**Kick-off memo: charging cart for school notebooks**

Schools share class sets of notebooks between rooms. They need a lockable cart that stores 30 of them, rolls from class to class and has them all charged by morning. We plan 3,000 a year, at a factory cost of at most 650 euros.

**What it holds**
- 30 notebooks of up to 380 x 260 x 25 mm and 2.5 kg, with batteries of up to 100 Wh, each kept apart from the next.
- Each notebook's own 65 W charger: up to 150 x 45 x 30 mm and 0.6 kg, with a Type F plug. It draws about 75 W, at a power factor as low as 0.55.
- One 230 V, 16 A wall outlet must charge them all within 12 hours.

**Where it works**
- Indoors, at up to 30 °C. The air inside may be 15 K warmer than the room.
- It is pushed through doorways 800 mm wide. It is at most 950 mm long, 1,200 mm high and 95 kg empty.
- Hands push at 850 to 1,100 mm above the floor. A handle takes a push of 300 N and a lift of 400 N.
- Books weighing 150 N may lie on top. A full row of notebooks may sag by 4 mm.
- Shut, it stays upright at a tilt of 10 degrees, full or empty.
- The cabinet's outer edges are rounded to 15 mm or more.

**Who opens it**
- Pupils reach the notebooks. Only staff reach chargers and mains.
- One key and one hand, at no more than 50 N, lock each opening so that no door corner can be pulled out. Doors open by at least 160 degrees.
- IEC 62368-1 applies. The cart needs its own 30 mA leakage protection.

**Shop**

We cut, form, weld, paint and assemble metal in house, and have a small machine shop. Regular suppliers cast, forge, mould, extrude, plate and turn parts, and make wire goods, wood panels, springs, foam, hardware and electrical gear.

The designer's answer:

**Thirty notebooks through an 800 mm doorway**

1. **Loads.** A row of fifteen notebooks weighs 15 x 2.5 x 9.81 = 368 N. Notebooks, chargers and books add 75 + 18 + 15 = 108 kg to a cart that I estimate at 81 kg. If three wheels carry the 189 kg, each takes 63 kg, so I buy braked swivel casters rated at 100 kg.

2. **Two rows of fifteen, on edge.** Dividers at 38 mm pitch leave 30 mm between their rims for a 25 mm notebook. One row of thirty would be 30 x 38 = 1,140 mm long, over the 950 limit. A third row would add 330 mm to a 1,030 mm cart, and 1,360 is over 1,200.

3. **Doors front and rear, with a steel partition between.** Pupils open the front and staff the rear. Chargers beside the notebooks would need less wiring, but would put mains within pupils' reach. The partition stands 443 mm behind the front face. This gives 392 mm from partition to shelf lip, and about 205 mm behind the partition for chargers.

4. **Handles on the closed sides.** The 650 mm depth then goes through the doorway, or 694 mm over both lock levers. Handles 64 mm deep on the door faces would obstruct the doors and make 778 mm, leaving 22 mm of the doorway.

**A rounded frame without welded corners**

5. **Aluminium profiles on moulded corners.** A welded tube frame is stiff, but 24,000 rounded corners a year would need grinding, which works against the cost aim. Two 6063 extrusion sections, 45 mm square with a 25 mm outer radius, make all twelve bars. ABS corners plug into them. Walls are 2 mm, thickened to 4.5 mm where screws bite: three turns of a 4.2 mm tapping screw instead of one and a half.

6. **Skins of 1.2 mm steel.** The panels, doors and interior have about 3.7 m² of sheet without their flanges. At 2 mm they would gain at least 3.7 x 0.8 x 7.85 = 23 kg and take the cart to 104 kg or more, over the limit. Welded hat sections stiffen the doors, shelves, sides and top instead.

7. **A 2 mm base.** Two channels run over the casters from side rail to side rail, and the caster plates' outer edges bear under the sills.

**Thirty chargers on one 16 A outlet**

8. **One row at a time.** All thirty would draw 30 x 75 / (230 x 0.55) = 17.8 A. A sequencer feeds one strip of fifteen outlets at a time, at 8.9 A.

9. **Mains switchgear in one box.** Inlet, breaker, 30 mA leakage breaker, switch and sequencer sit on the right side panel, behind an earthed steel box with an insulating lid. Only low voltage crosses the partition.

10. **Air.** Fifteen chargers lose 150 W. With as much again assumed in the notebooks, a 15 K rise needs 300 / (1.2 x 1,005 x 15) = 0.017 m³/s, or 60 m³/h. Air enters by slots in doors, side and base, and three 120 mm fans blow it out through the right side.

**Keeping notebooks, leads and chargers in place**

11. **Shelves and dividers.** Each shelf is riveted to both sides and the partition. A 20 mm hemmed lip keeps notebooks out of the latch. At 96,000 a year, moulded polycarbonate dividers pay for their tool. Each hooks into the shelf, snaps into the partition and can carry a charging lead along its rim.

12. **Charger trays.** Four trays take eight chargers each, at about 67 mm apiece, on slotted floors. The two spare places cost nothing.

**One lever, three locking points**

13. **Latch.** A single latch at mid-height would leave the corners of an 804 mm door free. A bought swing handle turns a cam that drives rods into lintel and sill, while its tongue holds the other door's lip. The rods enter by 16 mm. A 22 mm crank draws them back by 22.6 mm, so they clear by 6.6 mm. When locked, the cranks stand at dead centre, and a push on a rod can't turn the cam.

**Lifting by a thin side panel**

14. **Handles.** The grip is a 25 x 1.5 mm steel tube. With 400 N at mid-length and the tube taken as resting on its ends, stress is 400 x 403 / 4 / 614 mm³ = 66 MPa, against a yield strength of 235 MPa. Glass-filled nylon brackets hold it 49 mm out, leaving 36.5 mm for fingers. The lift's moment pulls on the bolts with 400 x 49 / 44 = 445 N, so a hat section inside the panel spreads it.

**Making**

- Profiles: extruded, sawn, drilled in a jig and coated. Screw lands and the rounded corner are in the section.
- Panels, doors, shelves, trays and partition: turret punched and folded. 3,000 a year doesn't call for large press tools. Flanges have open corners, and most panels have one bend radius.
- Power box: laser cut and folded.
- Hat sections: roll formed in one section, with flanges wide enough for spot welding.
- Corners, brackets and dividers: moulded, with nearly even walls. Corners and brackets are ribbed and have draft outside.
- Cams and hinge plates: blanked from strip. Box lids: cut from polycarbonate sheet.
- Rods: cropped, flattened, pierced and pointed.
- Grips: sawn, drilled and coated with their pin holes plugged.
- Powder goes on after welding, with earth points masked.
- Bought: casters, hinges, swing handles, rod guides, outlet strips, fans, switchgear, glands, foam, labels and fasteners.

**Assembly**

1. Fit the casters and their nuts to the base. The cart is built on its wheels.
2. Plug up the left side frame, screw in its panel with the handle and brake label fitted, and add sills and lintels.
3. Stand the partition on the base with its strips and grommets. Rivet in shelves and trays. Lower trays are riveted from the rear and upper trays from the front, so that blind ends form on close 4.2 mm holes, not on 5 mm ones.
4. Add the right side with fans and power box. Lead in the cords and close the lid.
5. Screw in the top from inside, then hook in the dividers.
6. Hang the finished doors unlocked, lip door first. Connect their earth straps.
7. Test earth, insulation, outlets, locks and brakes.

**Check against the brief**

The model that follows still lacks the mains hood, the feet and the bushing inserts called for here, which hold up its release.

- Capacity: met. 30 bays, 30 outlets, 32 charger places. Bays are 30 mm wide, about 390 mm deep and, at the back of the lower row, 305 mm high.
- Charging in 12 hours: met on paper. 100 / 65 = 1.5 h a row, about 3 h for both before the slow end of the charge.
- Supply: met, 8.9 A for a row of chargers and about 0.1 A for the fans, of 16 A. That leaves 7 A for the spare socket.
- Air 15 K warmer: to be tested. I estimate 5 to 10 K.
- Doorway: met, 694 mm. Length: met, 828 mm over handles; the mains hood may stand out by up to 950 - 414 - 350 = 186 mm. Height: met, 1,030 mm.
- Empty mass: estimated 81 kg, to be weighed.
- Grip height: met, 983 mm, between 850 and 1,100.
- Handle loads: the grip meets them by calculation. Brackets, panel and backer are to be tested.
- Row sag: estimated 1.8 mm, to be tested. Books on top: to be tested.
- Tilt: met. The shortest arm is 252 - 28 = 224 mm. Even with the weight 40 mm off centre, it would have to lie 184 / tan 10° = 1,043 mm up, above the roof.
- Push on a braked cart: not safe yet. Empty, with its casters trailing inward and its weight 40 mm off centre, it tips at about (265 - 28 - 40) / 983 x 81 x 9.81 = 159 N on the grip. A label below each grip tells users to release the brakes before they push, but a hard push on a braked cart can still tip it. To stand 300 N, each end needs a foot just clear of the floor that reaches 300 x 983 / (81 x 9.81) + 40 = 411 mm from the middle.
- Rounded edges: met, 25 mm for at least 15.
- Separate access: missed in part. The partition and two locked pairs of doors guard the chargers, but the inlet, the switch and a spare 230 V socket on the right side panel are within anyone's reach. The partition's top corners follow the rails and the hat sections behind the handles, with gaps of about 5 mm at most. Plain notches would leave two gaps of about 37 x 91 mm, which a small hand can enter. The partition's 33 cable bushings are still open by 21 mm, so a finger can reach the chargers; they need inserts that close round the lead. A steel hood, rounded to 15 mm and locked with the doors' key, must cover the mains parts on that panel, with a slot for the lead and a depth to be worked out over its plug.
- Locking: one lever, three points. I estimate 10 N at the lever. Force and pull at the corners are to be tested.
- Door opening: met, 180 degrees, over the 160 asked.
- IEC 62368-1 and leakage trip: to be tested.
- Cost: not costed. Suppliers' prices and shop times must be added up against the 650 euros. Two extrusion sections, punched sheet, plug-in corners and bought hardware serve it.

Still open:

- Hinge screws clamp through the hollow posts and must be held to 2 N m, or the posts may dent.
- The caster studs must be a make rated for 2 mm sheet.
- Corners and brackets keep some sharp inside corners, which raise stress locally. These need radii before the moulds are cut.

design.py (build123d, millimetres) builds the pieces and their assembly, and ends with product, the parts list, where each made piece names the folder of its shop programs. Its other words: bodies: what moves as one, the first standing still; joins: how the copies of a body hold; joints: a tree, each at 0 in the pose drawn; stops: copies that meet at the end of a range; loops: pins that close a linkage; rolls: how it runs on the floor; cables: drawn only; order: each copy with the way it comes from, and how far; show: about six seconds of the product at work; along: threaded on before the wire is fixed; carries: the load of its use; yearly: how many are made in a year; spec: the ratings, loads, sizes and flows of such a product. Part 1 of 2:

FILE: design.py
"""Charging cart for 30 notebooks: steel panels in an aluminium frame, twin doors front and rear, four braked casters."""
import math

from build123d import *


# Frame
WIDTH, DEPTH, OPEN_H, CASTER_H = 700, 650, 810, 128
BAR, BAR_R, BAR_WALL = 45, 25, 2
T, BASE_T = 1.2, 2  # sheet thicknesses
OPEN_W, OPEN_D = WIDTH - 2 * BAR, DEPTH - 2 * BAR
SILL = CASTER_H + BASE_T + BAR
MID, LINTEL = SILL + OPEN_H / 2, SILL + OPEN_H
ROOF = LINTEL + BAR
LAND, LAND_W = 4.5, 14  # the wall is thicker where screws bite
FIN_AT, FIN_H, PORT_D, PORT_SLIT = 29, 15, 3.4, 2  # door stop and screw port of sills and lintels
TENON, TENON_RIB, PORT_AT, TENON_PLAY, CORNER_WALL = 22, 2.8, 27, 0.2, 2.5  # ribbed tenons, crossing at the port
PLUG_D, CORNER_SEAT = 10, 3  # each corner is screwed to its sill or lintel from the side, under a plug
DRAFT = 0.6

# Panels and their fixings
PILOT, M4_HOLE, M5_HOLE, M6_HOLE, M8_HOLE, RIVET_HOLE, STUD_HOLE = 3.3, 4.5, 5.5, 6.6, 9, 4.2, 5
FLOAT_HOLE, COAT = 5, 0.2  # room for the tolerance across bends at tapping screws and rivet heads, and for the powder in cut-outs
PANEL_GAP = 0.4  # on each side of a folded panel, for bends and powder; its screws or rivets draw the flanges out
PANEL_LEG, SCREW_AT, BLANK_R, HEM = 25, 17, 4, 6
DECK, DECK_XS, DECK_YS = (OPEN_W - 2 * PANEL_GAP, OPEN_D - 2 * PANEL_GAP), (-180, 180), (-200, 0, 200)
SIDE, SIDE_ZS, SIDE_YS = (OPEN_H - 2 * PANEL_GAP, DECK[1]), (-300, -100, 100, 300), (-100, 100)
FLOOR, FLOOR_SCREW_AT, FLOOR_XS, FLOOR_YS = (644, 600), 37, (-190, 0, 190), (-265, -215, 0, 215, 265)
FLOOR_NOTCH = 20  # the base bears on the profiles, and clears the plastic corners
MEMBER, MEMBER_LEG = (DECK[0], 80), 25  # from rail to rail along the sill, with two base screws at each end
MEMBER_Y = (DECK[1] - MEMBER[1]) / 2
HAT_W, HAT_CROWN, HAT_H, STIFFENER_L, TOP_STIFFENER_L, BACKER_L = 64, 22, 10, 680, 600, 540
BASE_VENTS, SIDE_VENTS, SIDE_VENTS_AT = (40, 40, 10, 10), (40, 100, 14, 4), (-20, -30)  # pitches and counts

# Doors; their own x points up, y to the right and z inward
GAP, DOOR_DEEP, DOOR_RETURN = 3, 25, 12
DOOR = (OPEN_H - 2 * GAP, OPEN_W / 2 - 2 * GAP)
DOOR_X = OPEN_W / 4
MEET_DEEP, LIP_DEEP, LIP_W, LIP_L = 17, 18.7, 18, 770  # the left door's lip lies behind the right door
SLOT, SLOT_ANGLE, SLOT_PITCH, SLOT_COUNT, SLOT_XS = (28, 5), 45, 19, 33, (116, 216)
HINGE_X, HINGE_Z, LEAF_W, LEAF_H, LEAF_T = OPEN_W / 2 - GAP / 2, 295, 20, 48, 5
HINGE_STUD_AT, HINGE_STUD_ZS, HINGE_STUD_L = 11, (-14, 14), 12  # the door leaf's studs, in holes with room to set the gaps
HINGE_BOSS_D, HINGE_BOSS_L, HINGE_TAP = 8, 10, 12.5  # the post leaf's tapped bosses, screwed through the post from behind
HINGE_PLATE, HINGE_PLATE_EDGE = (120, 50), 6.5  # spreads a push against the hinge's stop over the door's skin
BUFFER, BUFFER_XS, BUFFER_AT = (10, 25, 4.3), (-90, 90), 9.5  # foam 6 thick, drawn squeezed; it takes up the rods' play

# Swing handle, about its spindle, in the door's axes
LOCK_X, LOCK_Z, LOCK_TOP, LOCK_FOOT, LOCK_W, LOCK_H = 53, 25, 33, -106, 25, 9
LEVER_L, LEVER_W, LEVER_H, LEVER_PIVOT, KEY_AT, LIFT, TURN = 89, 18, 14, 17, -75, 30, 90
LOCK_CUT, LOCK_CUT_AT, LOCK_STUDS, LOCK_BACK = (100, 22), -37, (24, -97), 9
# Latch
SQUARE, CRANK, CRANK_W, PIN_D, CAM_T, CAM_AT = 8, 22, 18, 5, 3, 19.2
TONGUE, TONGUE_W, RAMP_AT, RAMP = 57, 20, 43, 20
CAM_BACK, SQUARE_L, WASHER_T, PIN_L, CLIP_AT = CAM_AT + CAM_T, CAM_T - 0.3, 1.2, 10, 7.5
ROD_D, ROD_AT, ROD_EYE, ROD_FLAT, ROD_ENTERS = 8, 15, 8, 20, 16  # unlocked, the tips clear the frame by 6.6
ROD_POINT, ROD_TIP_D, ROD_WINDOW = 6, 3, (9, 12)  # the point draws in a door that stands up to 4.5 proud
GUIDE, GUIDE_AT, GUIDE_BORE, GUIDE_STUD_AT, GUIDE_EAR_T = (20, 16, 21), 23, (9.6, 8.4), 17, 4
KEEP_D, KEEP_MOUTH, KEEP_AT = 13, 16, ROD_AT + 2  # the rod bears on the keep's outer edge, and has room to each side
UPPER_ROD, LOWER_ROD = (OPEN_H / 2 + ROD_ENTERS - CRANK - way * LOCK_Z for way in (1, -1))

# Push handles; a bracket's own x points outward, y up from the grip's axis and z along the grip
GRIP_D, GRIP_WALL, GRIP_OUT, GRIP_Z, HANDLE_L = 25, 1.5, 49, LINTEL - 2, 410
ARM_CENTRE, ARM_R, ARM_W, BOSS_D, BRACKET_W, BRACKET_WALL = (12, -9), 40.5, 22, 30, 32, 3.2
ROOT = ARM_CENTRE[1] - ARM_R
FOOT_T, FOOT_H, FOOT_L, BOLT_AT, BOLT_PITCH, BOLT_SEAT, SEAT_D = 4.4, 62, 22, 11, 44, 4, 15  # bolted foot
SLEEVE_D, SLEEVE_HOLE, SLEEVE_FLANGE = 9, 9.2, 1  # the bolts clamp through steel sleeves
GRIP_L, GRIP_PIN_D, GRIP_PIN_L, GRIP_PIN_AT = HANDLE_L - 2 * BRACKET_WALL - 0.6, 4, 28, 15  # cross-pinned in both sockets
BOLT_Y = HANDLE_L / 2 - BRACKET_W - BOLT_AT
LABEL, LABEL_Z = (50, 100, 0.5), GRIP_Z - 113  # brake warning on the side panel, below each grip

# Casters: plate 95 x 70 with holes at 75 x 45
CASTER_X, CASTER_HOLES, CASTER_PLATE_T = 265, (45, 75), 3
CASTER_Y, CASTER_STUD_D, CASTER_STUD_L = 252, 8, 14  # the plate's outer edge bears under the sill
WHEEL_D, WHEEL_W, HUB_D, TRAIL, SWIVEL, FORK_TOP = 100, 30, 86, 28, 226, -21
PEDAL_AT, PEDAL_TURN = (TRAIL + 17, -24), 13
AXLE = (TRAIL, WHEEL_D / 2 - CASTER_H)

# Interior
INNER_W, PARTITION_Y, SHELF_D = WIDTH - 2 * (T + PANEL_GAP), 118, 396
SHELF, SHELF_LEG, SHELF_ZS, SHELF_Y = (INNER_W, SHELF_D), 25, (SILL + 70, SILL + 400), PARTITION_Y - SHELF_D / 2
SHELF_LIP = 20  # keeps the notebooks from sliding into the latch
RIVET_AT, SHELF_RIVET_YS, TRAY_RIVET_XS, PARTITION_RIVET_ZS = 14, (-160, 0, 160), (-285, -95, 95, 285), (-340, -130, 80, 280)
PARTITION, PARTITION_LEG = (ROOF - 4 - CASTER_H - BASE_T, INNER_W), 21  # it stands on the base
PARTITION_Z, NOTCH_W, NOTCH_HS = ROOF - 4 - PARTITION[0] / 2, 47, (46, 50)  # notches for the top and the bottom rails
BACKER_CUTS = ((PARTITION[0] / 2, 264, 4), (GRIP_Z + ROOT - PARTITION_Z, HAT_CROWN + 6, HAT_H + 2))  # middle, height and depth: the flange ends below each backer, and the web clears its crown
TRAY, TRAY_LEG, TRAY_RIM, TRAY_RIVET_UP = (546, 170), 50, 30, 38  # for eight chargers of 165 x 46 x 30 with their plugs, and their cords between them
TRAY_UPS = (-RIVET_AT - TRAY_RIVET_UP, 133)  # two trays to a row, one each side of its strip
TRAY_EAR, TRAY_EAR_ZS, TRAY_SLOT, TRAY_VENTS = 22, (8, 46), (60, 10), (75, 25, 2, 21)
BAYS, BAY_PITCH = 15, 38
DIVIDER_XS = [(i - BAYS / 2) * BAY_PITCH for i in range(BAYS + 1)]
DIVIDER_L, DIVIDER_H, DIVIDER_T, DIVIDER_PLAY = 340, 185, 3, 0.4
HOOKS, HOOK_L, HOOK_TOE, HOOK_DEEP = (-300, -70), 24, 8, 11
TAB_AT, TAB_H, BARB, SNAP_ARM = 120, 18, 2, 30
DIVIDER_NOSE_R, WINDOW_D, WINDOWS = 110, 70, [(x, 75) for x in (-260, -165, -70)]
RIM_W, RIM_T, SET_BACK, SET_BACK_UP = 8, 2, 6, 140  # the lead lies on the rim, between two notebooks
LEAD_ROOM, LEAD_HOOK_L, LEAD_HOOKS = 4.8, 8, ((-25, 1), (-55, -1), (-185, 1), (-215, -1))  # place and side
GROMMET_D, GROMMET_UP, AIR_UPS = 25, DIVIDER_H + 12, (230, 262)  # above each divider

# Electrics, on the right side panel: its own x points up, y to the rear and z inward
EAR, EAR_T = 14, 2  # fixing ears of the strips and of the units in the power box
STRIP, STRIP_UP, OUTLET_PITCH = (46, 640, 44), 70, 42
CORD_D, CORD_AT, CORD_STRAIGHT = 8, (290, PARTITION_Y + 25), 5  # each strip's cord leaves it between the trays' ends and the fans
FAN, FAN_DEEP, FAN_HOLES, FAN_UP, FAN_YS, GUARD_R, GUARD_SLOTS = 120, 38, 105, 175, (-200, 0, 200), 42, 24
BOX, BOX_DEEP, BOX_FOOT, BOX_AT, BOX_STUD = (264, 130), 70, 18, (-105, 206), 142
BOX_WINDOW, LID, LID_T, LID_HOLES, CLINCH_HOLE = (228, 106), (262, 126), 2, (244, 100), 5.4
GLAND_D, GLAND_Y, CORD_GLAND_AT, FAN_GLAND_AT = 16, 48, 18, 50  # along the box's rear edge, so that each strip's last outlet takes a straight plug
GLAND_PLACES = ((-1, CORD_GLAND_AT), (1, CORD_GLAND_AT), (1, FAN_GLAND_AT))  # end wall and depth, for the lower strip, the upper strip and the fans
FOUR_POLES, BLOCK_PITCH, BLADE = [(-8, 6), (-8, -6), (8, 6), (8, -6)], 15, (0.8, 6.3, 8)
GEAR = {  # place in the box, snap-in cut-out and depth, terminals
    "Inlet": ((-102, -36), (25, 33, 26), [(-4, 6.5), (-4, -6.5), (4, 0)]),  # IEC 60320 C20: 13 between the poles, 8 to the earth
    "Breaker": ((-102, 2), (22, 15, 26), [(-6, 0), (6, 0)]),
    "Leakage breaker": ((-52, -30), (45, 45, 26), FOUR_POLES),
    "Switch": ((-102, 38), (30, 22, 26), FOUR_POLES),
    "Socket": ((-52, 30), (45, 45, 42), [(0, 12), (0, -12), (-14, 0)])}
UNITS = {  # place in the box, body, terminals
    "Terminal block": ((14, 0), (29, 76, 22), [(0, k * BLOCK_PITCH) for k in (-2, -1, 0, 1, 2)]),
    "Sequencer": ((54, 0), (40, 66, 26), FOUR_POLES),
    "Fan supply": ((103, 0), (51, 62, 28), FOUR_POLES)}
SUPPLY_EARTH, BOX_EARTH_AT, BASE_EARTH = (-14, -36), (35, 24), (260, 160)
PARTITION_EARTHS = [(SILL + 90, -320), (SILL + 90, 320), (ROOF - 70, 260), (SILL - 25, 230)]  # to the left side, the right side, the top and the base
PANEL_EARTH_Y, BOND_Y, DOOR_EARTH_X = 255, 205, 280
LUG_T, LUG_L, STRAP_CLIP_UP = 0.8, 16, 35
FAN_LEAD_AT, FAN_CLIP_UP, FAN_CLIP_YS = (MID + 106, 318), 95, (60, -100)  # its grommet in the partition, and its clips

X, Y, Z = Vector(1, 0, 0), Vector(0, 1, 0), Vector(0, 0, 1)
UP = (Align.CENTER, Align.CENTER, Align.MIN)
BOTH, FLIP = (1, -1), Rot(180, 0, 0)


def facing(origin, z, x=None):
    return Plane(origin, x_dir=x, z_dir=z).location


def each(places, spots):
    return [place * spot for place in places for spot in spots]


def rim(size, t, height, xs=(), ys=()):
    """Spots on the inside of a tray's flanges, facing inward."""
    return ([facing((x, s * (size[1] / 2 - t), height), -s * Y) for s in BOTH for x in xs]
            + [facing((s * (size[0] / 2 - t), y, height), -s * X) for s in BOTH for y in ys])


def in_box(x, y, z=0):
    return Pos(BOX_AT[0] + x, BOX_AT[1] + y, z)


def ears(place, body):
    return each([place], GridLocations(0, body[1] + EAR, 1, 2))


# Flanges of the sheet pieces: the way that each faces, and its height (- the other way), lip (+ outward, - inward, or a hem) and lip length
def all_round(height):
    return {way: (height,) for way in (0, 180, 90, 270)}


DOOR_LEGS = {90: (DOOR_DEEP,), 270: (DOOR_DEEP,), 0: (DOOR_DEEP, -DOOR_RETURN), 180: (DOOR_DEEP, -DOOR_RETURN)}
LOCK_DOOR_LEGS, LIP_DOOR_LEGS = DOOR_LEGS | {270: (MEET_DEEP,)}, DOOR_LEGS | {90: (LIP_DEEP, LIP_W, LIP_L)}
MEMBER_LEGS, PARTITION_LEGS = ({90: (leg,), 270: (leg,)} for leg in (MEMBER_LEG, PARTITION_LEG))
HEMS = {"hem out": 1, "hem in": -1}
SHELF_LEGS = {270: (-SHELF_LIP, "hem in"), **{way: (SHELF_LEG,) for way in (0, 180, 90)}}
TRAY_LEGS = {90: (TRAY_RIM, "hem out"), 270: (TRAY_LEG,), 0: (TRAY_LEG, "hem in"), 180: (TRAY_LEG, "hem in")}
BOX_LEGS = all_round(BOX_DEEP) | {0: (BOX_DEEP, BOX_FOOT), 180: (BOX_DEEP, BOX_FOOT)}


# Holes of the made pieces, each in its piece's own axes: (size, spots); a size is a diameter, or a slot's or window's sides
def side_holes(side):
    rivets = [Pos(z - RIVET_AT - MID, side * (SHELF_Y + y)) for z in SHELF_ZS for y in SHELF_RIVET_YS]
    rivets += [Pos(z, side * (PARTITION_Y + RIVET_AT)) for z in PARTITION_RIVET_ZS]
    bolts = [Pos(GRIP_Z + ROOT - MID + a * BOLT_PITCH / 2, b * BOLT_Y) for a in BOTH for b in BOTH]
    earths = [facing((-SIDE[0] / 2, side * y, PANEL_LEG / 2), X, Z) for y in (-PANEL_EARTH_Y, PANEL_EARTH_Y, BOND_Y)]
    return [(FLOAT_HOLE, rim(SIDE, T, SCREW_AT, SIDE_ZS, SIDE_YS)), (FLOAT_HOLE, rivets), (M6_HOLE, bolts), (STUD_HOLE, earths)]


def door_earth(side):
    return facing((-DOOR[0] / 2, side * (DOOR_EARTH_X - DOOR_X), DOOR_DEEP / 2), X, -side * Y)


def door_holes(side):
    vents = each([Pos(0, side * (x - DOOR_X)) for x in SLOT_XS], each(GridLocations(SLOT_PITCH, 0, SLOT_COUNT, 1), [Rot(0, 0, SLOT_ANGLE)]))
    studs = [Pos(s * HINGE_Z + z, side * (HINGE_X - HINGE_STUD_AT - DOOR_X), T) for s in BOTH for z in HINGE_STUD_ZS]
    return [(SLOT, vents), (M6_HOLE, studs), (STUD_HOLE, [door_earth(side)])]


def bar_holes(at, spots, face):
    """Spots on the face of a profile that looks along X, Y or -Y, so far from its rounded side."""
    return [facing((BAR, at, z) if face == X else (at, BAR * (face == Y), z), face) for z in spots]


HINGE_ZS, HINGE_IN = [s * HINGE_Z + z for s in BOTH for z in HINGE_STUD_ZS], WIDTH / 2 - HINGE_X - HINGE_STUD_AT
POST_HOLES = [(PILOT, bar_holes(SCREW_AT, SIDE_ZS, Y)), (M6_HOLE, bar_holes(HINGE_IN, HINGE_ZS, Y)), (HINGE_BOSS_D + 1, bar_holes(HINGE_IN, HINGE_ZS, -Y))]
LINTEL_HOLES = [(PILOT, bar_holes(SCREW_AT, DECK_XS, X)), (KEEP_D, bar_holes(KEEP_AT, [-LOCK_X], Y))]
SILL_HOLES = [(PILOT, bar_holes(FLOOR_SCREW_AT, FLOOR_XS, -Y)), (KEEP_D, bar_holes(KEEP_AT, [LOCK_X], Y))]
TOP_RAIL_HOLES = [(PILOT, bar_holes(SCREW_AT, DECK_YS, X) + bar_holes(SCREW_AT, SIDE_YS, Y))]
BOTTOM_RAIL_HOLES = [(PILOT, bar_holes(FLOOR_SCREW_AT, FLOOR_YS, -Y) + bar_holes(SCREW_AT, SIDE_YS, Y))]
CASTER_GRID = list(GridLocations(*CASTER_HOLES, 2, 2))
CASTER_STUDS = each(GridLocations(2 * CASTER_X, 2 * CASTER_Y, 2, 2), CASTER_GRID)
MEMBER_HOLES = [(M8_HOLE, [Pos(x, 0) for x in FLOOR_XS[::2]])]  # for the welding jig's pins
TOP_EARTH = facing((DECK[0] / 2, -PANEL_EARTH_Y, PANEL_LEG / 2), -X, Z)
TOP_HOLES = [(FLOAT_HOLE, rim(DECK, T, SCREW_AT, DECK_XS, DECK_YS)), (STUD_HOLE, [TOP_EARTH])]
FLOOR_SCREWS = [Pos(s * (WIDTH / 2 - FLOOR_SCREW_AT), y) for s in (-1, 1) for y in FLOOR_YS] + [Pos(x, s * (DEPTH / 2 - FLOOR_SCREW_AT)) for s in BOTH for x in FLOOR_XS]
BASE_HOLES = [(FLOAT_HOLE, FLOOR_SCREWS), (CASTER_STUD_D, CASTER_STUDS), (SLOT, list(GridLocations(*BASE_VENTS))), (STUD_HOLE, [Pos(*BASE_EARTH)])]
FANS, BOX_STUDS = [Pos(FAN_UP, y) for y in FAN_YS], [in_box(s * BOX_STUD, 0) for s in BOTH]
FAN_SCREWS, UNIT_SCREWS = each(FANS, GridLocations(FAN_HOLES, FAN_HOLES, 2, 2)), [ear for at, body, _ in UNITS.values() for ear in ears(in_box(*at), body)]
SUPPLY_STUD = in_box(*SUPPLY_EARTH) * Rot(0, 0, 90)
VENTED_HOLES = side_holes(-1) + [(SLOT, each([Pos(*SIDE_VENTS_AT)], each(GridLocations(*SIDE_VENTS), [Rot(0, 0, SLOT_ANGLE)])))]
SERVICE_HOLES = side_holes(1) + [(SLOT, each(FANS, PolarLocations(GUARD_R, GUARD_SLOTS))), (M4_HOLE, FAN_SCREWS + UNIT_SCREWS),
                                 (STUD_HOLE, [SUPPLY_STUD, *BOX_STUDS]), *[((high + COAT, wide + COAT), [in_box(*at)]) for at, (high, wide, _), _ in GEAR.values()]]
LOCK = Pos(LOCK_Z, LOCK_X - DOOR_X)
LIP_DOOR_HOLES = door_holes(-1)
LOCK_DOOR_HOLES = door_holes(1) + [((LOCK_CUT[0] + 0.5, LOCK_CUT[1] + 0.5), [LOCK * Pos(LOCK_CUT_AT, 0)]),
                                   (M5_HOLE, [LOCK * Pos(x, 0) for x in LOCK_STUDS]),
                                   (ROD_WINDOW, [facing((s * DOOR[0] / 2, LOCK_X - DOOR_X, ROD_AT), X, Z) for s in BOTH])]
ROWS = [Pos(z - PARTITION_Z, 0) for z in SHELF_ZS]
GROMMETS = each(ROWS, [Pos(GROMMET_UP, x) for x in DIVIDER_XS]) + [Pos(FAN_LEAD_AT[0] - PARTITION_Z, FAN_LEAD_AT[1])]
STRIP_SCREWS = each(ROWS, ears(Pos(STRIP_UP, 0), STRIP))
TRAY_RIVETS, UPPER_RIVETS = (each(ROWS, [Pos(up + TRAY_RIVET_UP, x) for x in TRAY_RIVET_XS]) for up in TRAY_UPS)
DIVIDER_SLOT, PARTITION_STUDS = DIVIDER_T + 2 * DIVIDER_PLAY, [Pos(z - PARTITION_Z, x) for z, x in PARTITION_EARTHS]
PARTITION_HOLES = [(FLOAT_HOLE, TRAY_RIVETS + UPPER_RIVETS), (RIVET_HOLE, rim(PARTITION, T, RIVET_AT, [MID + z - PARTITION_Z for z in PARTITION_RIVET_ZS])),
                   (M4_HOLE, STRIP_SCREWS), (STUD_HOLE, PARTITION_STUDS), (GROMMET_D, GROMMETS), (SLOT, each(ROWS, [Pos(z, x) for z in AIR_UPS for x in DIVIDER_XS])),
                   ((TAB_H + 2 * DIVIDER_PLAY, DIVIDER_SLOT), each(ROWS, [Pos(TAB_AT, x) for x in DIVIDER_XS]))]
SHELF_HOLES = [(RIVET_HOLE, rim(SHELF, T, RIVET_AT, ys=SHELF_RIVET_YS) + rim(SHELF, T, RIVET_AT, TRAY_RIVET_XS)[:4]),
               ((DIVIDER_SLOT, HOOK_L + HOOK_TOE + 2), [Pos(x, SHELF_D / 2 + y - HOOK_TOE / 2) for x in DIVIDER_XS for y in HOOKS])]
TRAY_HOLES = [(RIVET_HOLE, [facing((x, -TRAY[1] / 2, TRAY_RIVET_UP), Y) for x in TRAY_RIVET_XS[1:3]]), (TRAY_SLOT, each([Rot(0, 0, 90)], GridLocations(*TRAY_VENTS)))]
LID_GRID, BOX_EARTH = list(GridLocations(*LID_HOLES, 2, 2)), facing((BOX[0] / 2, *BOX_EARTH_AT), -X, -Y)

BOX_HOLES = [(GLAND_D + 0.3, [facing((s * BOX[0] / 2, -GLAND_Y, deep), -s * X) for s, deep in GLAND_PLACES]), (M5_HOLE, [Pos(s * BOX_STUD, 0, BOX_DEEP) for s in BOTH]),
             (STUD_HOLE, [BOX_EARTH]), (CLINCH_HOLE, LID_GRID), (BOX_WINDOW, [Pos()])]
GRIP_PINS = [facing((0, 0, s * (HANDLE_L / 2 - BRACKET_W + GRIP_PIN_AT)), X) for s in BOTH]
BACKER_HOLES = [(M6_HOLE, list(GridLocations(2 * BOLT_Y, BOLT_PITCH, 2, 2)))]

def punches(holes, reach=2.5):
    """The metal that holes take out of a wall."""
    cuts = []
    for size, spots in holes:
        with BuildPart() as cut:
            with BuildSketch():
                if size in (SLOT, TRAY_SLOT):
                    SlotOverall(*size)
                elif isinstance(size, tuple):
                    Rectangle(*size)
                else:
                    Circle(size / 2)
            extrude(amount=reach, both=True)
        cuts += [spot * cut.part for spot in spots]
    return cuts


def folded(points, t, length, plane):
    """A strip bent along a centre line, with an inside radius of one thickness."""
    with BuildPart() as strip:
        with BuildSketch(plane):
            with BuildLine():
                FilletPolyline(*points, radius=1.5 * t)
            trace(line_width=t)
        extrude(amount=length / 2, both=True)
    return strip.part


def flange(out, t, length, height, lip=0, lip_length=None):
    """A flange along y, with its outside at x = out."""
    high, x = abs(height), out - t / 2
    straight = high - (1.5 * t if lip in HEMS else 2 * t if lip else 0)
    with BuildPart() as wall:
        add(folded([(out - 2 * t - 1, t / 2), (x, t / 2), (x, straight)], t, length, Plane.XZ))
        if lip in HEMS:
            with BuildSketch(Plane.XZ):
                with BuildLine():
                    back = x + 2 * t * HEMS[lip]
                    CenterArc(((x + back) / 2, straight), t, 0, 180)
                    Line((back, straight), (back, straight - HEM))
                trace(line_width=t)
            extrude(amount=length / 2, both=True)
        elif lip:
            add(folded([(x, high / 2), (x, high - t / 2), (out + lip, high - t / 2)], t, lip_length or length, Plane.XZ))
    return wall.part if height > 0 else wall.part.mirror(Plane.XY.offset(t / 2))


def tray(size, t, legs, holes):
    """A punched web, its outside on z = 0, with flanges folded up and the corners left open."""
    flat = [side - 4 * t * (way in legs) for side, way in zip(size, (0, 90))]
    with BuildPart() as sheet:
        Box(*flat, t, align=UP)
        for way, leg in legs.items():
            out, length = (size[1] / 2, flat[0]) if way % 180 else (size[0] / 2, flat[1])
            add(flange(out, t, length, *leg), rotation=(0, 0, way))
        if holes:
            add(punches(holes), mode=Mode.SUBTRACT)
    return sheet.part


def make_top_panel():
    return tray(DECK, T, all_round(PANEL_LEG), TOP_HOLES)


def make_base():
    with BuildPart() as base:
        add(tray(FLOOR, BASE_T, {}, BASE_HOLES))
        with GridLocations(*FLOOR, 2, 2):
            Box(2 * FLOOR_NOTCH, 2 * FLOOR_NOTCH, BASE_T, align=UP, mode=Mode.SUBTRACT)
    return base.part


def make_cross_member():
    return tray(MEMBER, BASE_T, MEMBER_LEGS, MEMBER_HOLES)


def make_vented_side():
    return tray(SIDE, T, all_round(PANEL_LEG), VENTED_HOLES)


def make_service_side():
    return tray(SIDE, T, all_round(PANEL_LEG), SERVICE_HOLES)


def make_lock_door():
    return tray(DOOR, T, LOCK_DOOR_LEGS, LOCK_DOOR_HOLES)


def make_lip_door():
    return tray(DOOR, T, LIP_DOOR_LEGS, LIP_DOOR_HOLES)


def make_shelf():
    return tray(SHELF, T, SHELF_LEGS, SHELF_HOLES)


def make_charger_tray():
    """Each end flange has an ear on the partition, and so braces the floor."""
    x, y, (low, high) = (TRAY[0] - T) / 2, (T - TRAY[1]) / 2, TRAY_EAR_ZS
    with BuildPart() as pan:
        add(tray(TRAY, T, TRAY_LEGS, TRAY_HOLES))
        for s in BOTH:
            add(folded([(s * x, y + 5), (s * x, y), (s * (TRAY[0] / 2 + TRAY_EAR), y)], T, high - low, Plane.XY.offset((low + high) / 2)))
        with Locations(*[facing((s * TRAY_RIVET_XS[-1], y, TRAY_RIVET_UP), Y) for s in BOTH]):
            Hole(RIVET_HOLE / 2, T)
    return pan.part


def make_power_box():
    """Fixed walls for the glands, round a window under the lid."""
    return tray(BOX, T, BOX_LEGS, BOX_HOLES)


def make_box_lid():
    with BuildPart() as lid:
        with BuildSketch():
            RectangleRounded(*LID, BLANK_R)
            with Locations(*LID_GRID):
                Circle(M4_HOLE / 2, mode=Mode.SUBTRACT)
        extrude(amount=LID_T)
    return lid.part


def make_partition():
    with BuildPart() as partition:
        add(tray(PARTITION, T, PARTITION_LEGS, PARTITION_HOLES))
        for x, high, deep in (*[(end * PARTITION[0] / 2, 2 * high, NOTCH_W) for end, high in zip(BOTH, NOTCH_HS)], *BACKER_CUTS):
            with Locations(*[(x, s * INNER_W / 2) for s in BOTH]):
                Box(high, 2 * deep, 2 * PARTITION_LEG, mode=Mode.SUBTRACT)
    return partition.part


def hat(length, holes=()):
    half = [(HAT_W / 2, T / 2), (HAT_CROWN / 2, T / 2), (HAT_CROWN / 2, HAT_H - T / 2)]
    with BuildPart() as section:
        add(folded(half + [(-y, z) for y, z in reversed(half)], T, length, Plane.YZ))
        if holes:
            add(punches(holes), mode=Mode.SUBTRACT)
    return section.part


def make_stiffener():
    return hat(STIFFENER_L)


def make_top_stiffener():
    return hat(TOP_STIFFENER_L)


def make_backer():
    return hat(BACKER_L, BACKER_HOLES)


def make_hinge_plate():
    with BuildPart() as plate:
        with BuildSketch():
            with Locations((0, HINGE_PLATE_EDGE - HINGE_PLATE[1] / 2)):
                RectangleRounded(*HINGE_PLATE, BLANK_R)
            with Locations(*[(z, 0) for z in HINGE_STUD_ZS]):
                Circle(M6_HOLE / 2, mode=Mode.SUBTRACT)
        extrude(amount=BASE_T)
    return plate.part


def bar_outline(inset):
    """The frame's section, its rounded corner toward the origin."""
    with BuildSketch() as outline:
        with Locations((BAR / 2, BAR / 2)):
            Rectangle(BAR - 2 * inset, BAR - 2 * inset)
        fillet(outline.vertices().sort_by_distance((0, 0, 0))[0], BAR_R - inset)
    return outline.sketch


def bar(length, holes, cross_rail=False):
    with BuildPart() as profile:
        with BuildSketch() as section:
            add(bar_outline(0))
            add(bar_outline(BAR_WALL), mode=Mode.SUBTRACT)
            with Locations((SCREW_AT, BAR - LAND / 2), (FLOOR_SCREW_AT, LAND / 2), Pos(BAR - LAND / 2, SCREW_AT) * Rot(0, 0, 90)):
                Rectangle(LAND_W, LAND)
            if cross_rail:
                with Locations((FIN_AT, BAR)):
                    Rectangle(BAR_WALL, FIN_H, align=Align.MIN)
                with Locations(Pos(PORT_AT, PORT_AT) * Rot(0, 0, 45)):  # the port, on a web from the inner corner
                    Rectangle(math.sqrt(2) * (BAR - BAR_WALL - PORT_AT), BAR_WALL, align=(Align.MIN, Align.CENTER))
                    Circle(PORT_D / 2 + BAR_WALL)
                    Circle(PORT_D / 2, mode=Mode.SUBTRACT)
                    Rectangle(PORT_D + BAR_WALL, PORT_SLIT, align=(Align.MAX, Align.CENTER), mode=Mode.SUBTRACT)
            else:
                with Locations((FLOOR_SCREW_AT, BAR - LAND / 2)):  # under the heads of the hinge screws
                    Rectangle(LAND_W, LAND)
            fillet([v for v in section.vertices() if v.X + v.Y > BAR_R + BAR_WALL + 1], 0.6)
        extrude(amount=length / 2, both=True)
        add(punches(holes, LAND + 0.5), mode=Mode.SUBTRACT)
        if cross_rail:
            with Locations(*dict(holes)[KEEP_D]):
                CounterSinkHole(KEEP_D / 2, KEEP_MOUTH / 2, LAND, 90)
    return profile.part


def make_post():
    return bar(OPEN_H, POST_HOLES)


def make_lintel():
    return bar(OPEN_W, LINTEL_HOLES, cross_rail=True)


def make_sill():
    return bar(OPEN_W, SILL_HOLES, cross_rail=True)


def make_top_rail():
    return bar(OPEN_D, TOP_RAIL_HOLES)


def make_bottom_rail():
    return bar(OPEN_D, BOTTOM_RAIL_HOLES)


def corner_block(inset, far):
    """The corner's outside, or the room inside it; the three edges at the origin are rounded."""
    with BuildPart() as block:
        with BuildSketch(Plane.XY.offset(BAR)), Locations((inset, inset)):
            Rectangle(far - inset, far - inset, align=Align.MIN)
        extrude(amount=inset - BAR, taper=DRAFT)
        fillet(block.edges().sort_by_distance((0, 0, 0))[:3], BAR_R - inset)
    return block.part


def tenon(root, rib):
    """Two crossed ribs along z, from root to the tip, whose edges centre it in the profile's bore."""
    with BuildPart() as ribs:
        with BuildSketch(Plane.XY.offset(root)):
            with Locations((PORT_AT, BAR / 2)):
                Rectangle(rib, BAR)
            with Locations((BAR / 2, PORT_AT)):
                Rectangle(BAR, rib)
        extrude(amount=BAR + TENON - root, taper=DRAFT)
        with BuildPart(mode=Mode.INTERSECT) as bore:
            with Locations((BAR / 2, BAR / 2, 0)):
                Box(*[BAR - 2 * (BAR_WALL + TENON_PLAY)] * 2, BAR + TENON, align=UP)
            chamfer(bore.edges().group_by(Axis.Z)[-1], 3, 1)
    return ribs.part


def corner_pin():
    """The well of the corner's screw, and the hole in its floor."""
    deep = BAR - CORNER_SEAT
    return turned((0, 0), (PLUG_D / 2, 0), (PLUG_D / 2 - deep * math.tan(math.radians(DRAFT)), deep), (M4_HOLE / 2, deep), (M4_HOLE / 2, BAR), (0, BAR))


def make_corner():
    """Its z tenon enters the sill or lintel, round the screw port."""
    with BuildPart() as room:
        add(corner_block(CORNER_WALL, BAR - CORNER_WALL))
        add(tenon(0, TENON_RIB), mode=Mode.SUBTRACT)
        with BuildSketch(), Locations((PORT_AT, PORT_AT)):
            Circle(PLUG_D / 2 + CORNER_WALL)
        extrude(amount=BAR, taper=DRAFT, mode=Mode.SUBTRACT)
    with BuildPart() as corner:
        add(corner_block(0, BAR + 2))
        Box(BAR, BAR, BAR, align=Align.MIN, mode=Mode.INTERSECT)
        add(room.part, mode=Mode.SUBTRACT)
        add(split(tenon(0, TENON_RIB), Plane.XY.offset(BAR), mode=Mode.PRIVATE))
        with Locations(facing((0, 0, 0), X, Y), facing((0, 0, 0), Y, Z)):
            add(tenon(BAR, CORNER_WALL))
        with Locations((PORT_AT, PORT_AT)):
            add(corner_pin(), mode=Mode.SUBTRACT)
        with BuildSketch(Plane.XY.offset(BAR)), Locations((PORT_AT, PORT_AT)):
            Circle(PORT_D / 2 + BAR_WALL + 0.6)
        extrude(amount=TENON, taper=-DRAFT, mode=Mode.SUBTRACT)
    return corner.part


def arm_outline(inset):
    with BuildSketch() as outline:
        with BuildLine():
            bow = CenterArc(ARM_CENTRE, ARM_R, -90, 100)
            Line((-10, ROOT), bow @ 0)
        trace(line_width=ARM_W - 2 * inset)
        with Locations((GRIP_OUT, 0)):
            Circle(BOSS_D / 2 - inset)
    return outline.sketch


def moulded_bracket():
    """Right-hand bracket: a ribbed shell, open toward the grip at z = 0."""
    floor = BRACKET_W - BRACKET_WALL
    with BuildPart() as hollow:
        extrude(arm_outline(BRACKET_WALL), floor, dir=Z, taper=DRAFT)
        with BuildSketch():
            with Locations((GRIP_OUT, 0)):
                Circle(BOSS_D / 2)
            with Locations(ARM_CENTRE), PolarLocations(ARM_R, 2, -80, 70):
                Rectangle(ARM_W + 4, 1.8)
            with Locations((FOOT_T - 10, ROOT)):
                Rectangle(20, FOOT_H)
        extrude(amount=BRACKET_W, taper=-DRAFT, mode=Mode.SUBTRACT)
    with BuildPart() as bracket:
        extrude(arm_outline(0), BRACKET_W, dir=Z, taper=DRAFT)
        fillet(bracket.edges().group_by(Axis.Z)[-1], 5)
        with BuildSketch() as foot, Locations((FOOT_T - 10, ROOT)):
            Rectangle(20, FOOT_H)
        extrude(amount=BRACKET_W, taper=DRAFT)
        extrude(-foot.face(), FOOT_L, taper=DRAFT)
        split(bisect_by=Plane.YZ)
        add(hollow.part, mode=Mode.SUBTRACT)
        with Locations((GRIP_OUT, 0)):  # the grip's socket, snug at its floor once the tube is coated
            Cone(GRIP_D / 2 + 0.4, GRIP_D / 2 + 0.1, floor, align=UP, mode=Mode.SUBTRACT)
        with Locations(*BRACKET_BOLTS):
            Hole(SLEEVE_HOLE / 2, 5)
            Cylinder(SEAT_D / 2, 2, align=UP, mode=Mode.SUBTRACT)
    return bracket.part


def make_bracket():
    with BuildPart() as bracket:
        add(moulded_bracket())
        with Locations(facing((GRIP_OUT, 0, GRIP_PIN_AT), X)):
            Hole(GRIP_PIN_D / 2, BOSS_D / 2 + 1)
    return bracket.part


def make_left_bracket():
    return mirror(make_bracket(), Plane.XY)


def make_grip():
    with BuildPart() as grip:
        Cylinder(GRIP_D / 2, GRIP_L)
        Hole(GRIP_D / 2 - GRIP_WALL)
        with Locations(*GRIP_PINS):
            Hole(GRIP_PIN_D / 2, GRIP_D)
    return grip.part


def make_divider():
    """Its own x points to the rear from the partition's face, and y up from the shelf."""
    low, top, under = TAB_AT - TAB_H / 2, TAB_AT + TAB_H / 2, -T - DIVIDER_PLAY
    nose, crown = RIM_T / 2 - DIVIDER_L, DIVIDER_H - RIM_T / 2  # the rim's middle
    with BuildPart() as divider:
        with BuildSketch() as plate:
            Rectangle(-nose, crown, align=(Align.MAX, Align.MIN))
            fillet(plate.vertices().group_by(Axis.X)[0].sort_by(Axis.Y)[-1], DIVIDER_NOSE_R)
            for x in HOOKS:
                a, b = x - HOOK_L / 2, x + HOOK_L / 2
                Polygon((a, 0), (a, -HOOK_DEEP), (b + HOOK_TOE, -HOOK_DEEP), (b + HOOK_TOE, -3), (b + HOOK_TOE - 3, under), (b, under), (b, 0), align=None)
            Polygon((0, low), (5, low), (7, low + 2), (7, top - 1), (2.5, top + BARB), (-under, top + BARB), (-under, top), (0, top), align=None)
            for y, end in ((top - 5.5, 12), (top + 1.5, 1)):  # two slits free the snap arm
                with Locations(((end - SNAP_ARM) / 2, y)):
                    SlotOverall(SNAP_ARM + end, 3, mode=Mode.SUBTRACT)
            with Locations(*WINDOWS):  # for air
                Circle(WINDOW_D / 2, mode=Mode.SUBTRACT)
            with Locations((0, SET_BACK_UP)):  # room for the grommet and the upper tray's rivets
                Rectangle(SET_BACK, DIVIDER_H, align=(Align.MAX, Align.MIN), mode=Mode.SUBTRACT)
        extrude(amount=DIVIDER_T / 2, both=True)
        with BuildSketch():
            with BuildLine():
                FilletPolyline((nose, 0), (nose, crown), (-SET_BACK, crown), radius=DIVIDER_NOSE_R)
            trace(line_width=RIM_T)
        extrude(amount=RIM_W / 2, both=True, taper=DRAFT)
        for x, side in LEAD_HOOKS:  # they reach over the lead from each side in turn, so that it can't lift out
            with BuildSketch(Plane.ZY.offset(-x)), Locations((0, DIVIDER_H)):
                a, b, tall = side * LEAD_ROOM / 2, side * RIM_W / 2, (RIM_W + LEAD_ROOM) / 2
                Polygon(*[(b, -RIM_T / 2), (b, tall), (-a, tall), (-a, LEAD_ROOM), (a, LEAD_ROOM), (a, -RIM_T / 2)][::side], align=None)
            extrude(amount=LEAD_HOOK_L / 2, both=True)
    return divider.part


def make_cam():
    """Two crank arms and a tongue, whose tip is bent back as a ramp."""
    with BuildPart() as cam:
        with BuildSketch():
            SlotCenterToCenter(2 * CRANK, CRANK_W)
            Rectangle(TONGUE_W, RAMP_AT, align=(Align.CENTER, Align.MAX))
            fillet([v for v in vertices() if abs(v.X) < TONGUE_W and abs(v.Y + CRANK_W / 2) < 0.1], BLANK_R)
            Rectangle(SQUARE + 0.1, SQUARE + 0.1, mode=Mode.SUBTRACT)
            with GridLocations(2 * CRANK, 0, 2, 1):
                Circle(PIN_D / 2 + 0.1, mode=Mode.SUBTRACT)
        extrude(amount=CAM_T)
        bend = Axis((0, -RAMP_AT, 2 * CAM_T), X)
        revolve(cam.faces().sort_by(Axis.Y)[0], bend.reverse(), RAMP)
        with BuildSketch(Pos(bend.position) * Rot(-RAMP, 0, 0) * Pos(0, 0, -2 * CAM_T)) as tip:
            Rectangle(TONGUE_W, TONGUE - RAMP_AT, align=(Align.CENTER, Align.MAX))
            fillet(tip.vertices().group_by(Axis.Y)[0], BLANK_R)
        extrude(amount=CAM_T)
    return cam.part

def rod(length):
    """Round rod along x from its eye; that end is pressed flat to the cam's side."""
    flat_end = ROD_FLAT - ROD_EYE
    with BuildPart() as bolt:
        with BuildSketch(Plane.YZ.offset(flat_end)), Locations((0, 0.3 * ROD_D)):
            Rectangle(1.96 * ROD_D, 0.4 * ROD_D)
        with BuildSketch(Plane.YZ.offset(flat_end + 1.2 * ROD_D)):
            Circle(ROD_D / 2)
        loft()
        ends = bolt.faces().sort_by(Axis.X)
        extrude(ends[0], ROD_FLAT)
        extrude(ends[-1], length - ROD_POINT - flat_end - 1.2 * ROD_D)
        with Locations(facing((length - ROD_POINT, 0, 0), X)):
            Cone(ROD_D / 2, ROD_TIP_D / 2, ROD_POINT, align=UP)
        Hole(PIN_D / 2 + 0.1, ROD_D)
    return bolt.part


def make_upper_rod():
    return rod(UPPER_ROD)


def make_lower_rod():
    return rod(LOWER_ROD)

# Bought parts, by their outer sizes; the springs, catches, bearings and contacts inside them are left out
def turned(*points):
    with BuildPart() as part:
        with BuildSketch(Plane.XZ):
            Polygon(*points, align=None)
        revolve(axis=Axis.Z)
    return part.part


def screw(d, length, head, high):
    return turned((0, -length), (d / 2, -length), (d / 2, 0), (head / 2, 0), (head / 2, high / 3), (0.3 * head, high), (0, high))


def hexagon(flats, high, bore=0, shank=None):
    with BuildPart() as part:
        with BuildSketch():
            RegularPolygon(flats / 2, 6, major_radius=False)
            if bore:
                Circle(bore / 2, mode=Mode.SUBTRACT)
        extrude(amount=high)
        if shank:
            Cylinder(shank[0] / 2, shank[1], rotation=(180, 0, 0), align=UP)
    return part.part


def flange_nut(d, flats, high, across):
    """DIN 6923."""
    with BuildPart() as nut:
        add(hexagon(flats, high, d))
        add(ring(d, across, d / 6))
    return nut.part


def ring(bore, outside, t):
    return turned((bore / 2, 0), (outside / 2, 0), (outside / 2, t), (bore / 2, t))


def rivet(grip):
    return turned((0, 2.4), (2, 1.8), (3.5, 0), (2, 0), (2, -grip), (3.5, -grip), (2, -grip - 1.8), (0, -grip - 2.4))


def make_clip():
    with BuildPart() as clip:
        with BuildSketch():
            Circle(4.5)
            Circle(2, mode=Mode.SUBTRACT)
            Rectangle(5, 3.4, align=(Align.MIN, Align.CENTER), mode=Mode.SUBTRACT)
        extrude(amount=0.7)
    return clip.part


def hinge_leaf(side):
    """The knuckle lies along x; side 1 is the post's leaf with the pin, side -1 the door's."""
    with BuildPart() as leaf:
        with BuildSketch(), Locations((0, side * LEAF_W / 2)):
            RectangleRounded(LEAF_H, LEAF_W, 2.5)
        extrude(amount=LEAF_T)
        with Locations(*[(z, side * HINGE_STUD_AT, LEAF_T) for z in HINGE_STUD_ZS]):
            if side > 0:
                Cylinder(HINGE_BOSS_D / 2, HINGE_BOSS_L, align=UP)
                with Locations((0, 0, HINGE_BOSS_L)):
                    Hole(2.5, HINGE_TAP)
            else:
                Cylinder(2.5, HINGE_STUD_L, align=UP)
        Cylinder(LEAF_T + 0.2, LEAF_H, rotation=(0, 90, 0), mode=Mode.SUBTRACT)
        with BuildSketch(*[Plane.YZ.offset(x * LEAF_H) for x in ((-3 / 8, 3 / 8) if side > 0 else (-1 / 9, 1 / 9))]):
            Circle(LEAF_T)
            with Locations((side * LEAF_T / 2, LEAF_T / 2)):
                Rectangle(LEAF_T + 2, LEAF_T)
        extrude(amount=LEAF_H / 8, both=True)
        Cylinder(2 + 0.05 * (side < 0), LEAF_H, rotation=(0, 90, 0), mode=Mode.ADD if side > 0 else Mode.SUBTRACT)
    return leaf.part


def make_lock_housing():
    with BuildPart() as housing:
        with BuildSketch():
            Polygon((LOCK_TOP, 16), (8, LOCK_W / 2), (LOCK_FOOT + 6, LOCK_W / 2), (LOCK_FOOT, 10.5),
                    (LOCK_FOOT, -10.5), (LOCK_FOOT + 6, -LOCK_W / 2), (8, -LOCK_W / 2), (LOCK_TOP, -16), align=None)
            Circle(15.5)
        extrude(amount=LOCK_H, dir=-Z)
        chamfer(housing.edges().group_by(Axis.Z)[0], 1.2)
        with Locations((LOCK_CUT_AT, 0)):
            Box(*LOCK_CUT, LOCK_BACK, align=UP)
        with Locations(*[(x, 0) for x in LOCK_STUDS]):
            Cylinder(2.5, LOCK_BACK, align=UP)
        with Locations((-LEVER_L / 2 - 7.5, 0, -LOCK_H)):  # the lever's recess
            Box(LEVER_L - 13, LEVER_W + 0.6, 12, mode=Mode.SUBTRACT)
        with Locations((-LEVER_L - 7, 0, -LOCK_H)):  # release button
            Box(9, LEVER_W, 5)
        Hole(9.05)
    return housing.part


def make_spindle():
    with BuildPart() as spindle:
        add(turned((0, -LOCK_H - 3), (12, -LOCK_H - 3), (13, -LOCK_H), (9, -LOCK_H), (9, CAM_AT), (0, CAM_AT)))
        with Locations((0, 0, CAM_AT)):
            Box(SQUARE, SQUARE, SQUARE_L, align=UP)
            Hole(2.5, 12)
        with BuildSketch(Plane.XZ), Locations((0, 3 - LEVER_PIVOT)):
            SlotCenterToCenter(6, 6, rotation=90)
        extrude(amount=4, both=True)
        with Locations((0, 0, -LEVER_PIVOT)):
            Cylinder(1.5, LEVER_W, rotation=(90, 0, 0))
    return spindle.part


def make_lever():
    with BuildPart() as lever:
        with BuildSketch(Plane.XZ):
            with BuildLine():
                Polyline((-55, -LEVER_H), (-LEVER_L, -LEVER_H), (-LEVER_L, -3.5), (-18, -3.5), (-15, -12.3), (0, -12.3))
                ThreePointArc((0, -12.3), (4.7, -LEVER_PIVOT), (0, -21.7))
                Line((0, -21.7), (-16, -21.7))
                RadiusArc((-16, -21.7), (-55, -LEVER_H), 100)
            make_face()
        extrude(amount=LEVER_W / 2, both=True)
        with Locations((0, 0, -LEVER_PIVOT)):
            with Locations((0, 0, -3.3)):
                Box(14, 8.2, 12, align=UP, mode=Mode.SUBTRACT)
            Cylinder(1.55, LEVER_W, rotation=(90, 0, 0), mode=Mode.SUBTRACT)
        with Locations((KEY_AT, 0, -LEVER_H)):
            Hole(6, 8)
    return lever.part


def make_key_cylinder():
    with BuildPart() as cylinder:
        Cylinder(6, 8, align=UP)
        Box(6, 1.5, 10, mode=Mode.SUBTRACT)
    return cylinder.part


def make_rod_guide():
    """Its bore lies along x, and is wide enough for the rod's swing."""
    with BuildPart() as block:
        Box(*GUIDE, align=UP)
        with Locations((0, GUIDE_STUD_AT)):
            Box(GUIDE[0], 2 * GUIDE_STUD_AT - GUIDE[1], GUIDE_EAR_T, align=UP)
            Hole(M6_HOLE / 2)
        with BuildSketch(Plane.YZ), Locations((0, ROD_AT - T)):
            SlotOverall(*GUIDE_BORE)
        extrude(amount=GUIDE[0], both=True, mode=Mode.SUBTRACT)
    return block.part


def make_caster_plate():
    with BuildPart() as plate:
        with BuildSketch():
            RectangleRounded(70, 95, 8)
            with Locations(*CASTER_GRID):
                Circle(M8_HOLE / 2, mode=Mode.SUBTRACT)
        extrude(amount=-CASTER_PLATE_T)
        Cylinder(30, 14, rotation=(180, 0, 0), align=UP)
    return plate.part


def make_caster_fork():
    with BuildPart() as fork:
        with BuildSketch(Plane.XZ) as cheek:
            Polygon((-16, FORK_TOP), (-12, -32), (TRAIL - 7, AXLE[1] - 11), (TRAIL + 10, AXLE[1] - 11), (TRAIL + 10, -36), (TRAIL + 23, -29), (TRAIL + 23, FORK_TOP), align=None)
            fillet(cheek.vertices().group_by(Axis.Y)[0], 8)
        extrude(amount=21, both=True)
        with Locations((0, 0, FORK_TOP - 103), (TRAIL + 80, 0, -110)):  # room for the wheel and the pedal
            Box(140, 36, 100, align=UP, mode=Mode.SUBTRACT)
        with Locations((0, 0, FORK_TOP - 3)):
            Cylinder(29, 10, align=UP)
        with Locations(facing((PEDAL_AT[0], 0, PEDAL_AT[1]), Y)):  # the pedal's rivet
            Cylinder(2, 42)
            with Locations(Pos(0, 0, 21), FLIP * Pos(0, 0, 21)):
                Cone(3, 2, 1.5, align=UP)
        with Locations((AXLE[0], 0, AXLE[1])):
            Cylinder(4, 42, rotation=(90, 0, 0), mode=Mode.SUBTRACT)
    return fork.part


def make_caster_axle():
    with BuildPart() as axle:
        Cylinder(4, 56)
        with Locations(Pos(0, 0, 21), FLIP * Pos(0, 0, 21)):
            add(hexagon(13, 5.5))
    return axle.part


def make_caster_pedal():
    with BuildPart() as pedal:
        with BuildSketch(Plane.XZ), Locations(PEDAL_AT):
            Polygon((-4, 3), (7, 3), (12, 7), (41, 7), (41, 4), (26, -2), (20, -13), (10, -6), (-4, -4), align=None)
            Circle(2.05, mode=Mode.SUBTRACT)
        extrude(amount=17.8, both=True)
    return pedal.part


def make_wheel():
    half = [(4.05, 17.8), (9, 17.8), (10, 13.5), (36, 13.5), (37, WHEEL_W / 2), (HUB_D / 2, WHEEL_W / 2)]
    return turned(*half, *[(r, -z) for r, z in reversed(half)])


def make_tyre():
    with BuildPart() as tyre:
        Cylinder(WHEEL_D / 2, WHEEL_W)
        fillet(tyre.edges().filter_by(GeomType.CIRCLE), 6.5)
        Hole(HUB_D / 2)
    return tyre.part


def outlet():
    """The well of a Type F outlet (CEE 7/3): 39 across, 17.5 deep, for pins of 4.8 x 19 at 19 centres."""
    with BuildPart() as well:
        Cylinder(19.5, 17.5, align=UP)
        with GridLocations(19, 0, 2, 1):
            Cylinder(2.6, 37.5, align=UP)
    return well.part


def eared(body):
    """A closed unit with a fixing ear at each end."""
    with BuildPart() as unit:
        Box(*body, align=UP)
        Box(16, body[1] + 2 * EAR, EAR_T, align=UP)
        with Locations(*ears(Pos(), body)):
            Hole(M4_HOLE / 2)
    return unit.part


def make_strip():
    with BuildPart() as strip:
        add(eared(STRIP))
        with Locations(Pos(0, 0, STRIP[2]) * FLIP), GridLocations(0, OUTLET_PITCH, 1, BAYS):
            add(outlet(), rotation=(0, 0, 45), mode=Mode.SUBTRACT)
    return strip.part


def gear(name):
    """A snap-in panel part: bezel, body, two barbs and blade terminals."""
    _, (high, wide, deep), poles = GEAR[name]
    with BuildPart() as part:
        with BuildSketch():
            RectangleRounded(high + 5, wide + 5, 2)
        extrude(amount=-2)
        Box(high - 0.2, wide - 0.2, deep, align=UP)
        with BuildSketch(Plane.XZ):
            Polygon((high / 2 + 0.5, T), (high / 2 - 0.1, 8), (0.1 - high / 2, 8), (-high / 2 - 0.5, T), align=None)
        extrude(amount=4, both=True)
        with Locations(*[(*pole, deep) for pole in poles]):
            Box(*BLADE, align=UP)
        with Locations((0, 0, -2)):
            if name == "Socket":
                add(outlet(), rotation=(0, 0, 90), mode=Mode.SUBTRACT)
            elif name == "Inlet":
                Box(21, 29, 20, align=UP, mode=Mode.SUBTRACT)
                with Locations(*[(*pole, 4) for pole in poles]):
                    Box(2, 5, 16, align=UP)
            else:
                Box(high - 8, wide - 6, 4, rotation=(0, 8 * (name == "Switch"), 0))
    return part.part


def unit(name):
    """A unit that is screwed into the power box."""
    _, body, poles = UNITS[name]
    with BuildPart() as part:
        add(eared(body))
        with Locations((0, 0, body[2])):
            if name == "Terminal block":
                with GridLocations(0, BLOCK_PITCH, 1, len(poles) - 1):  # seams between the poles
                    Box(body[0], 1, 6, mode=Mode.SUBTRACT)
            else:
                with Locations(*poles):
                    Box(*BLADE, align=UP)
    return part.part


def make_fan():
    with BuildPart() as fan:
        with BuildSketch():
            RectangleRounded(FAN, FAN, 6)
            Circle(FAN / 2 - 3, mode=Mode.SUBTRACT)
            with GridLocations(FAN_HOLES, FAN_HOLES, 2, 2):
                Circle(M4_HOLE / 2, mode=Mode.SUBTRACT)
        extrude(amount=FAN_DEEP)
        with BuildSketch(Plane.XY.offset(FAN_DEEP)):  # finger guard
            for r in (49, 41, 33):
                Circle(r + 1)
                Circle(r - 1, mode=Mode.SUBTRACT)
            Circle(26)
            Rectangle(FAN - 2, 3)
            Rectangle(3, FAN - 2)
        extrude(amount=-2)
        with Locations((0, 0, 10)):
            Cylinder(4, FAN_DEEP - 10, align=UP)
    return fan.part


def make_rotor():
    with BuildPart() as rotor:
        with Locations((0, 0, 5)):
            Cylinder(24, 30.8, align=UP)
        with Locations((0, 0, 20)), PolarLocations(38, 5):
            Box(33, 30, 1.5, rotation=(45, 0, 0))
        with Locations((0, 0, 10)):
            Cylinder(4.05, 30, align=UP, mode=Mode.SUBTRACT)
    return rotor.part


def make_lug():
    with BuildPart() as lug:
        with BuildSketch():
            Circle(5)
            Rectangle(LUG_L, 4, align=(Align.MIN, Align.CENTER))
            Circle(2.65, mode=Mode.SUBTRACT)
        extrude(amount=LUG_T)
        with Locations((LUG_L - 4, 0, 2.4)):
            Cylinder(2.2, 8, rotation=(0, 90, 0))
    return lug.part


def make_strap_clip():
    with BuildPart() as clip:
        Box(16, 16, 1.5, align=UP)
        Box(8, 7, 8, align=UP)
        with Locations((0, 0, 4.5)):
            Cylinder(2, 8, rotation=(0, 90, 0), mode=Mode.SUBTRACT)
    return clip.part


def make_gland():
    with BuildPart() as gland:
        add(hexagon(19, 3.5, shank=(GLAND_D, 8)))
        add(turned((0, 3.5), (7.6, 3.5), (7.6, 5.5), (10.6, 5.5), (10.6, 19), (7.6, 25), (0, 25)))
        Hole(4)
    return gland.part


# Places
ENDS = [Rot(0, 0, 0), Rot(0, 0, 180)]  # the rear doors are the front ones turned half round
QUARTERS = [(-1, -1), (-1, 1), (1, -1), (1, 1)]
POSTS = [facing((a * WIDTH / 2, b * DEPTH / 2, MID), a * b * Z, -a * X) for a, b in QUARTERS]
DEPTH_RAILS = [facing((a * WIDTH / 2, 0, MID + c * (ROOF - MID)), -a * c * Y, -a * X) for a, c in QUARTERS]
CROSS_RAILS = [facing((0, b * DEPTH / 2, MID + c * (ROOF - MID)), b * c * X, -b * Y) for b, c in QUARTERS]
CORNERS = [facing((a * WIDTH / 2, b * DEPTH / 2, MID + c * (ROOF - MID)), -a * X, -b * Y if a * b * c < 0 else -c * Z) for a, c in QUARTERS for b in (-1, 1)]
BUFFERS = each(CROSS_RAILS, [facing((FIN_AT, BAR + BUFFER_AT, x), -X, Y) for x in BUFFER_XS])
TOP, BASE = Pos(0, 0, ROOF) * FLIP, Pos(0, 0, CASTER_H)
LEFT, RIGHT = (facing((s * WIDTH / 2, 0, MID), -s * X, Z) for s in (-1, 1))
WALL = facing((0, PARTITION_Y, PARTITION_Z), Y, Z)
SHELVES = [facing((0, SHELF_Y, z), -Z, -X) for z in SHELF_ZS]
DOORS = each(ENDS, [facing((s * DOOR_X, -DEPTH / 2, MID), Y, Z) for s in BOTH])
HINGES = each(ENDS, [facing((s * HINGE_X, -DEPTH / 2 - LEAF_T, MID + z), Y, s * Z) for s in BOTH for z in (HINGE_Z, -HINGE_Z)])
LOCKS = each(DOORS[::2], [LOCK])
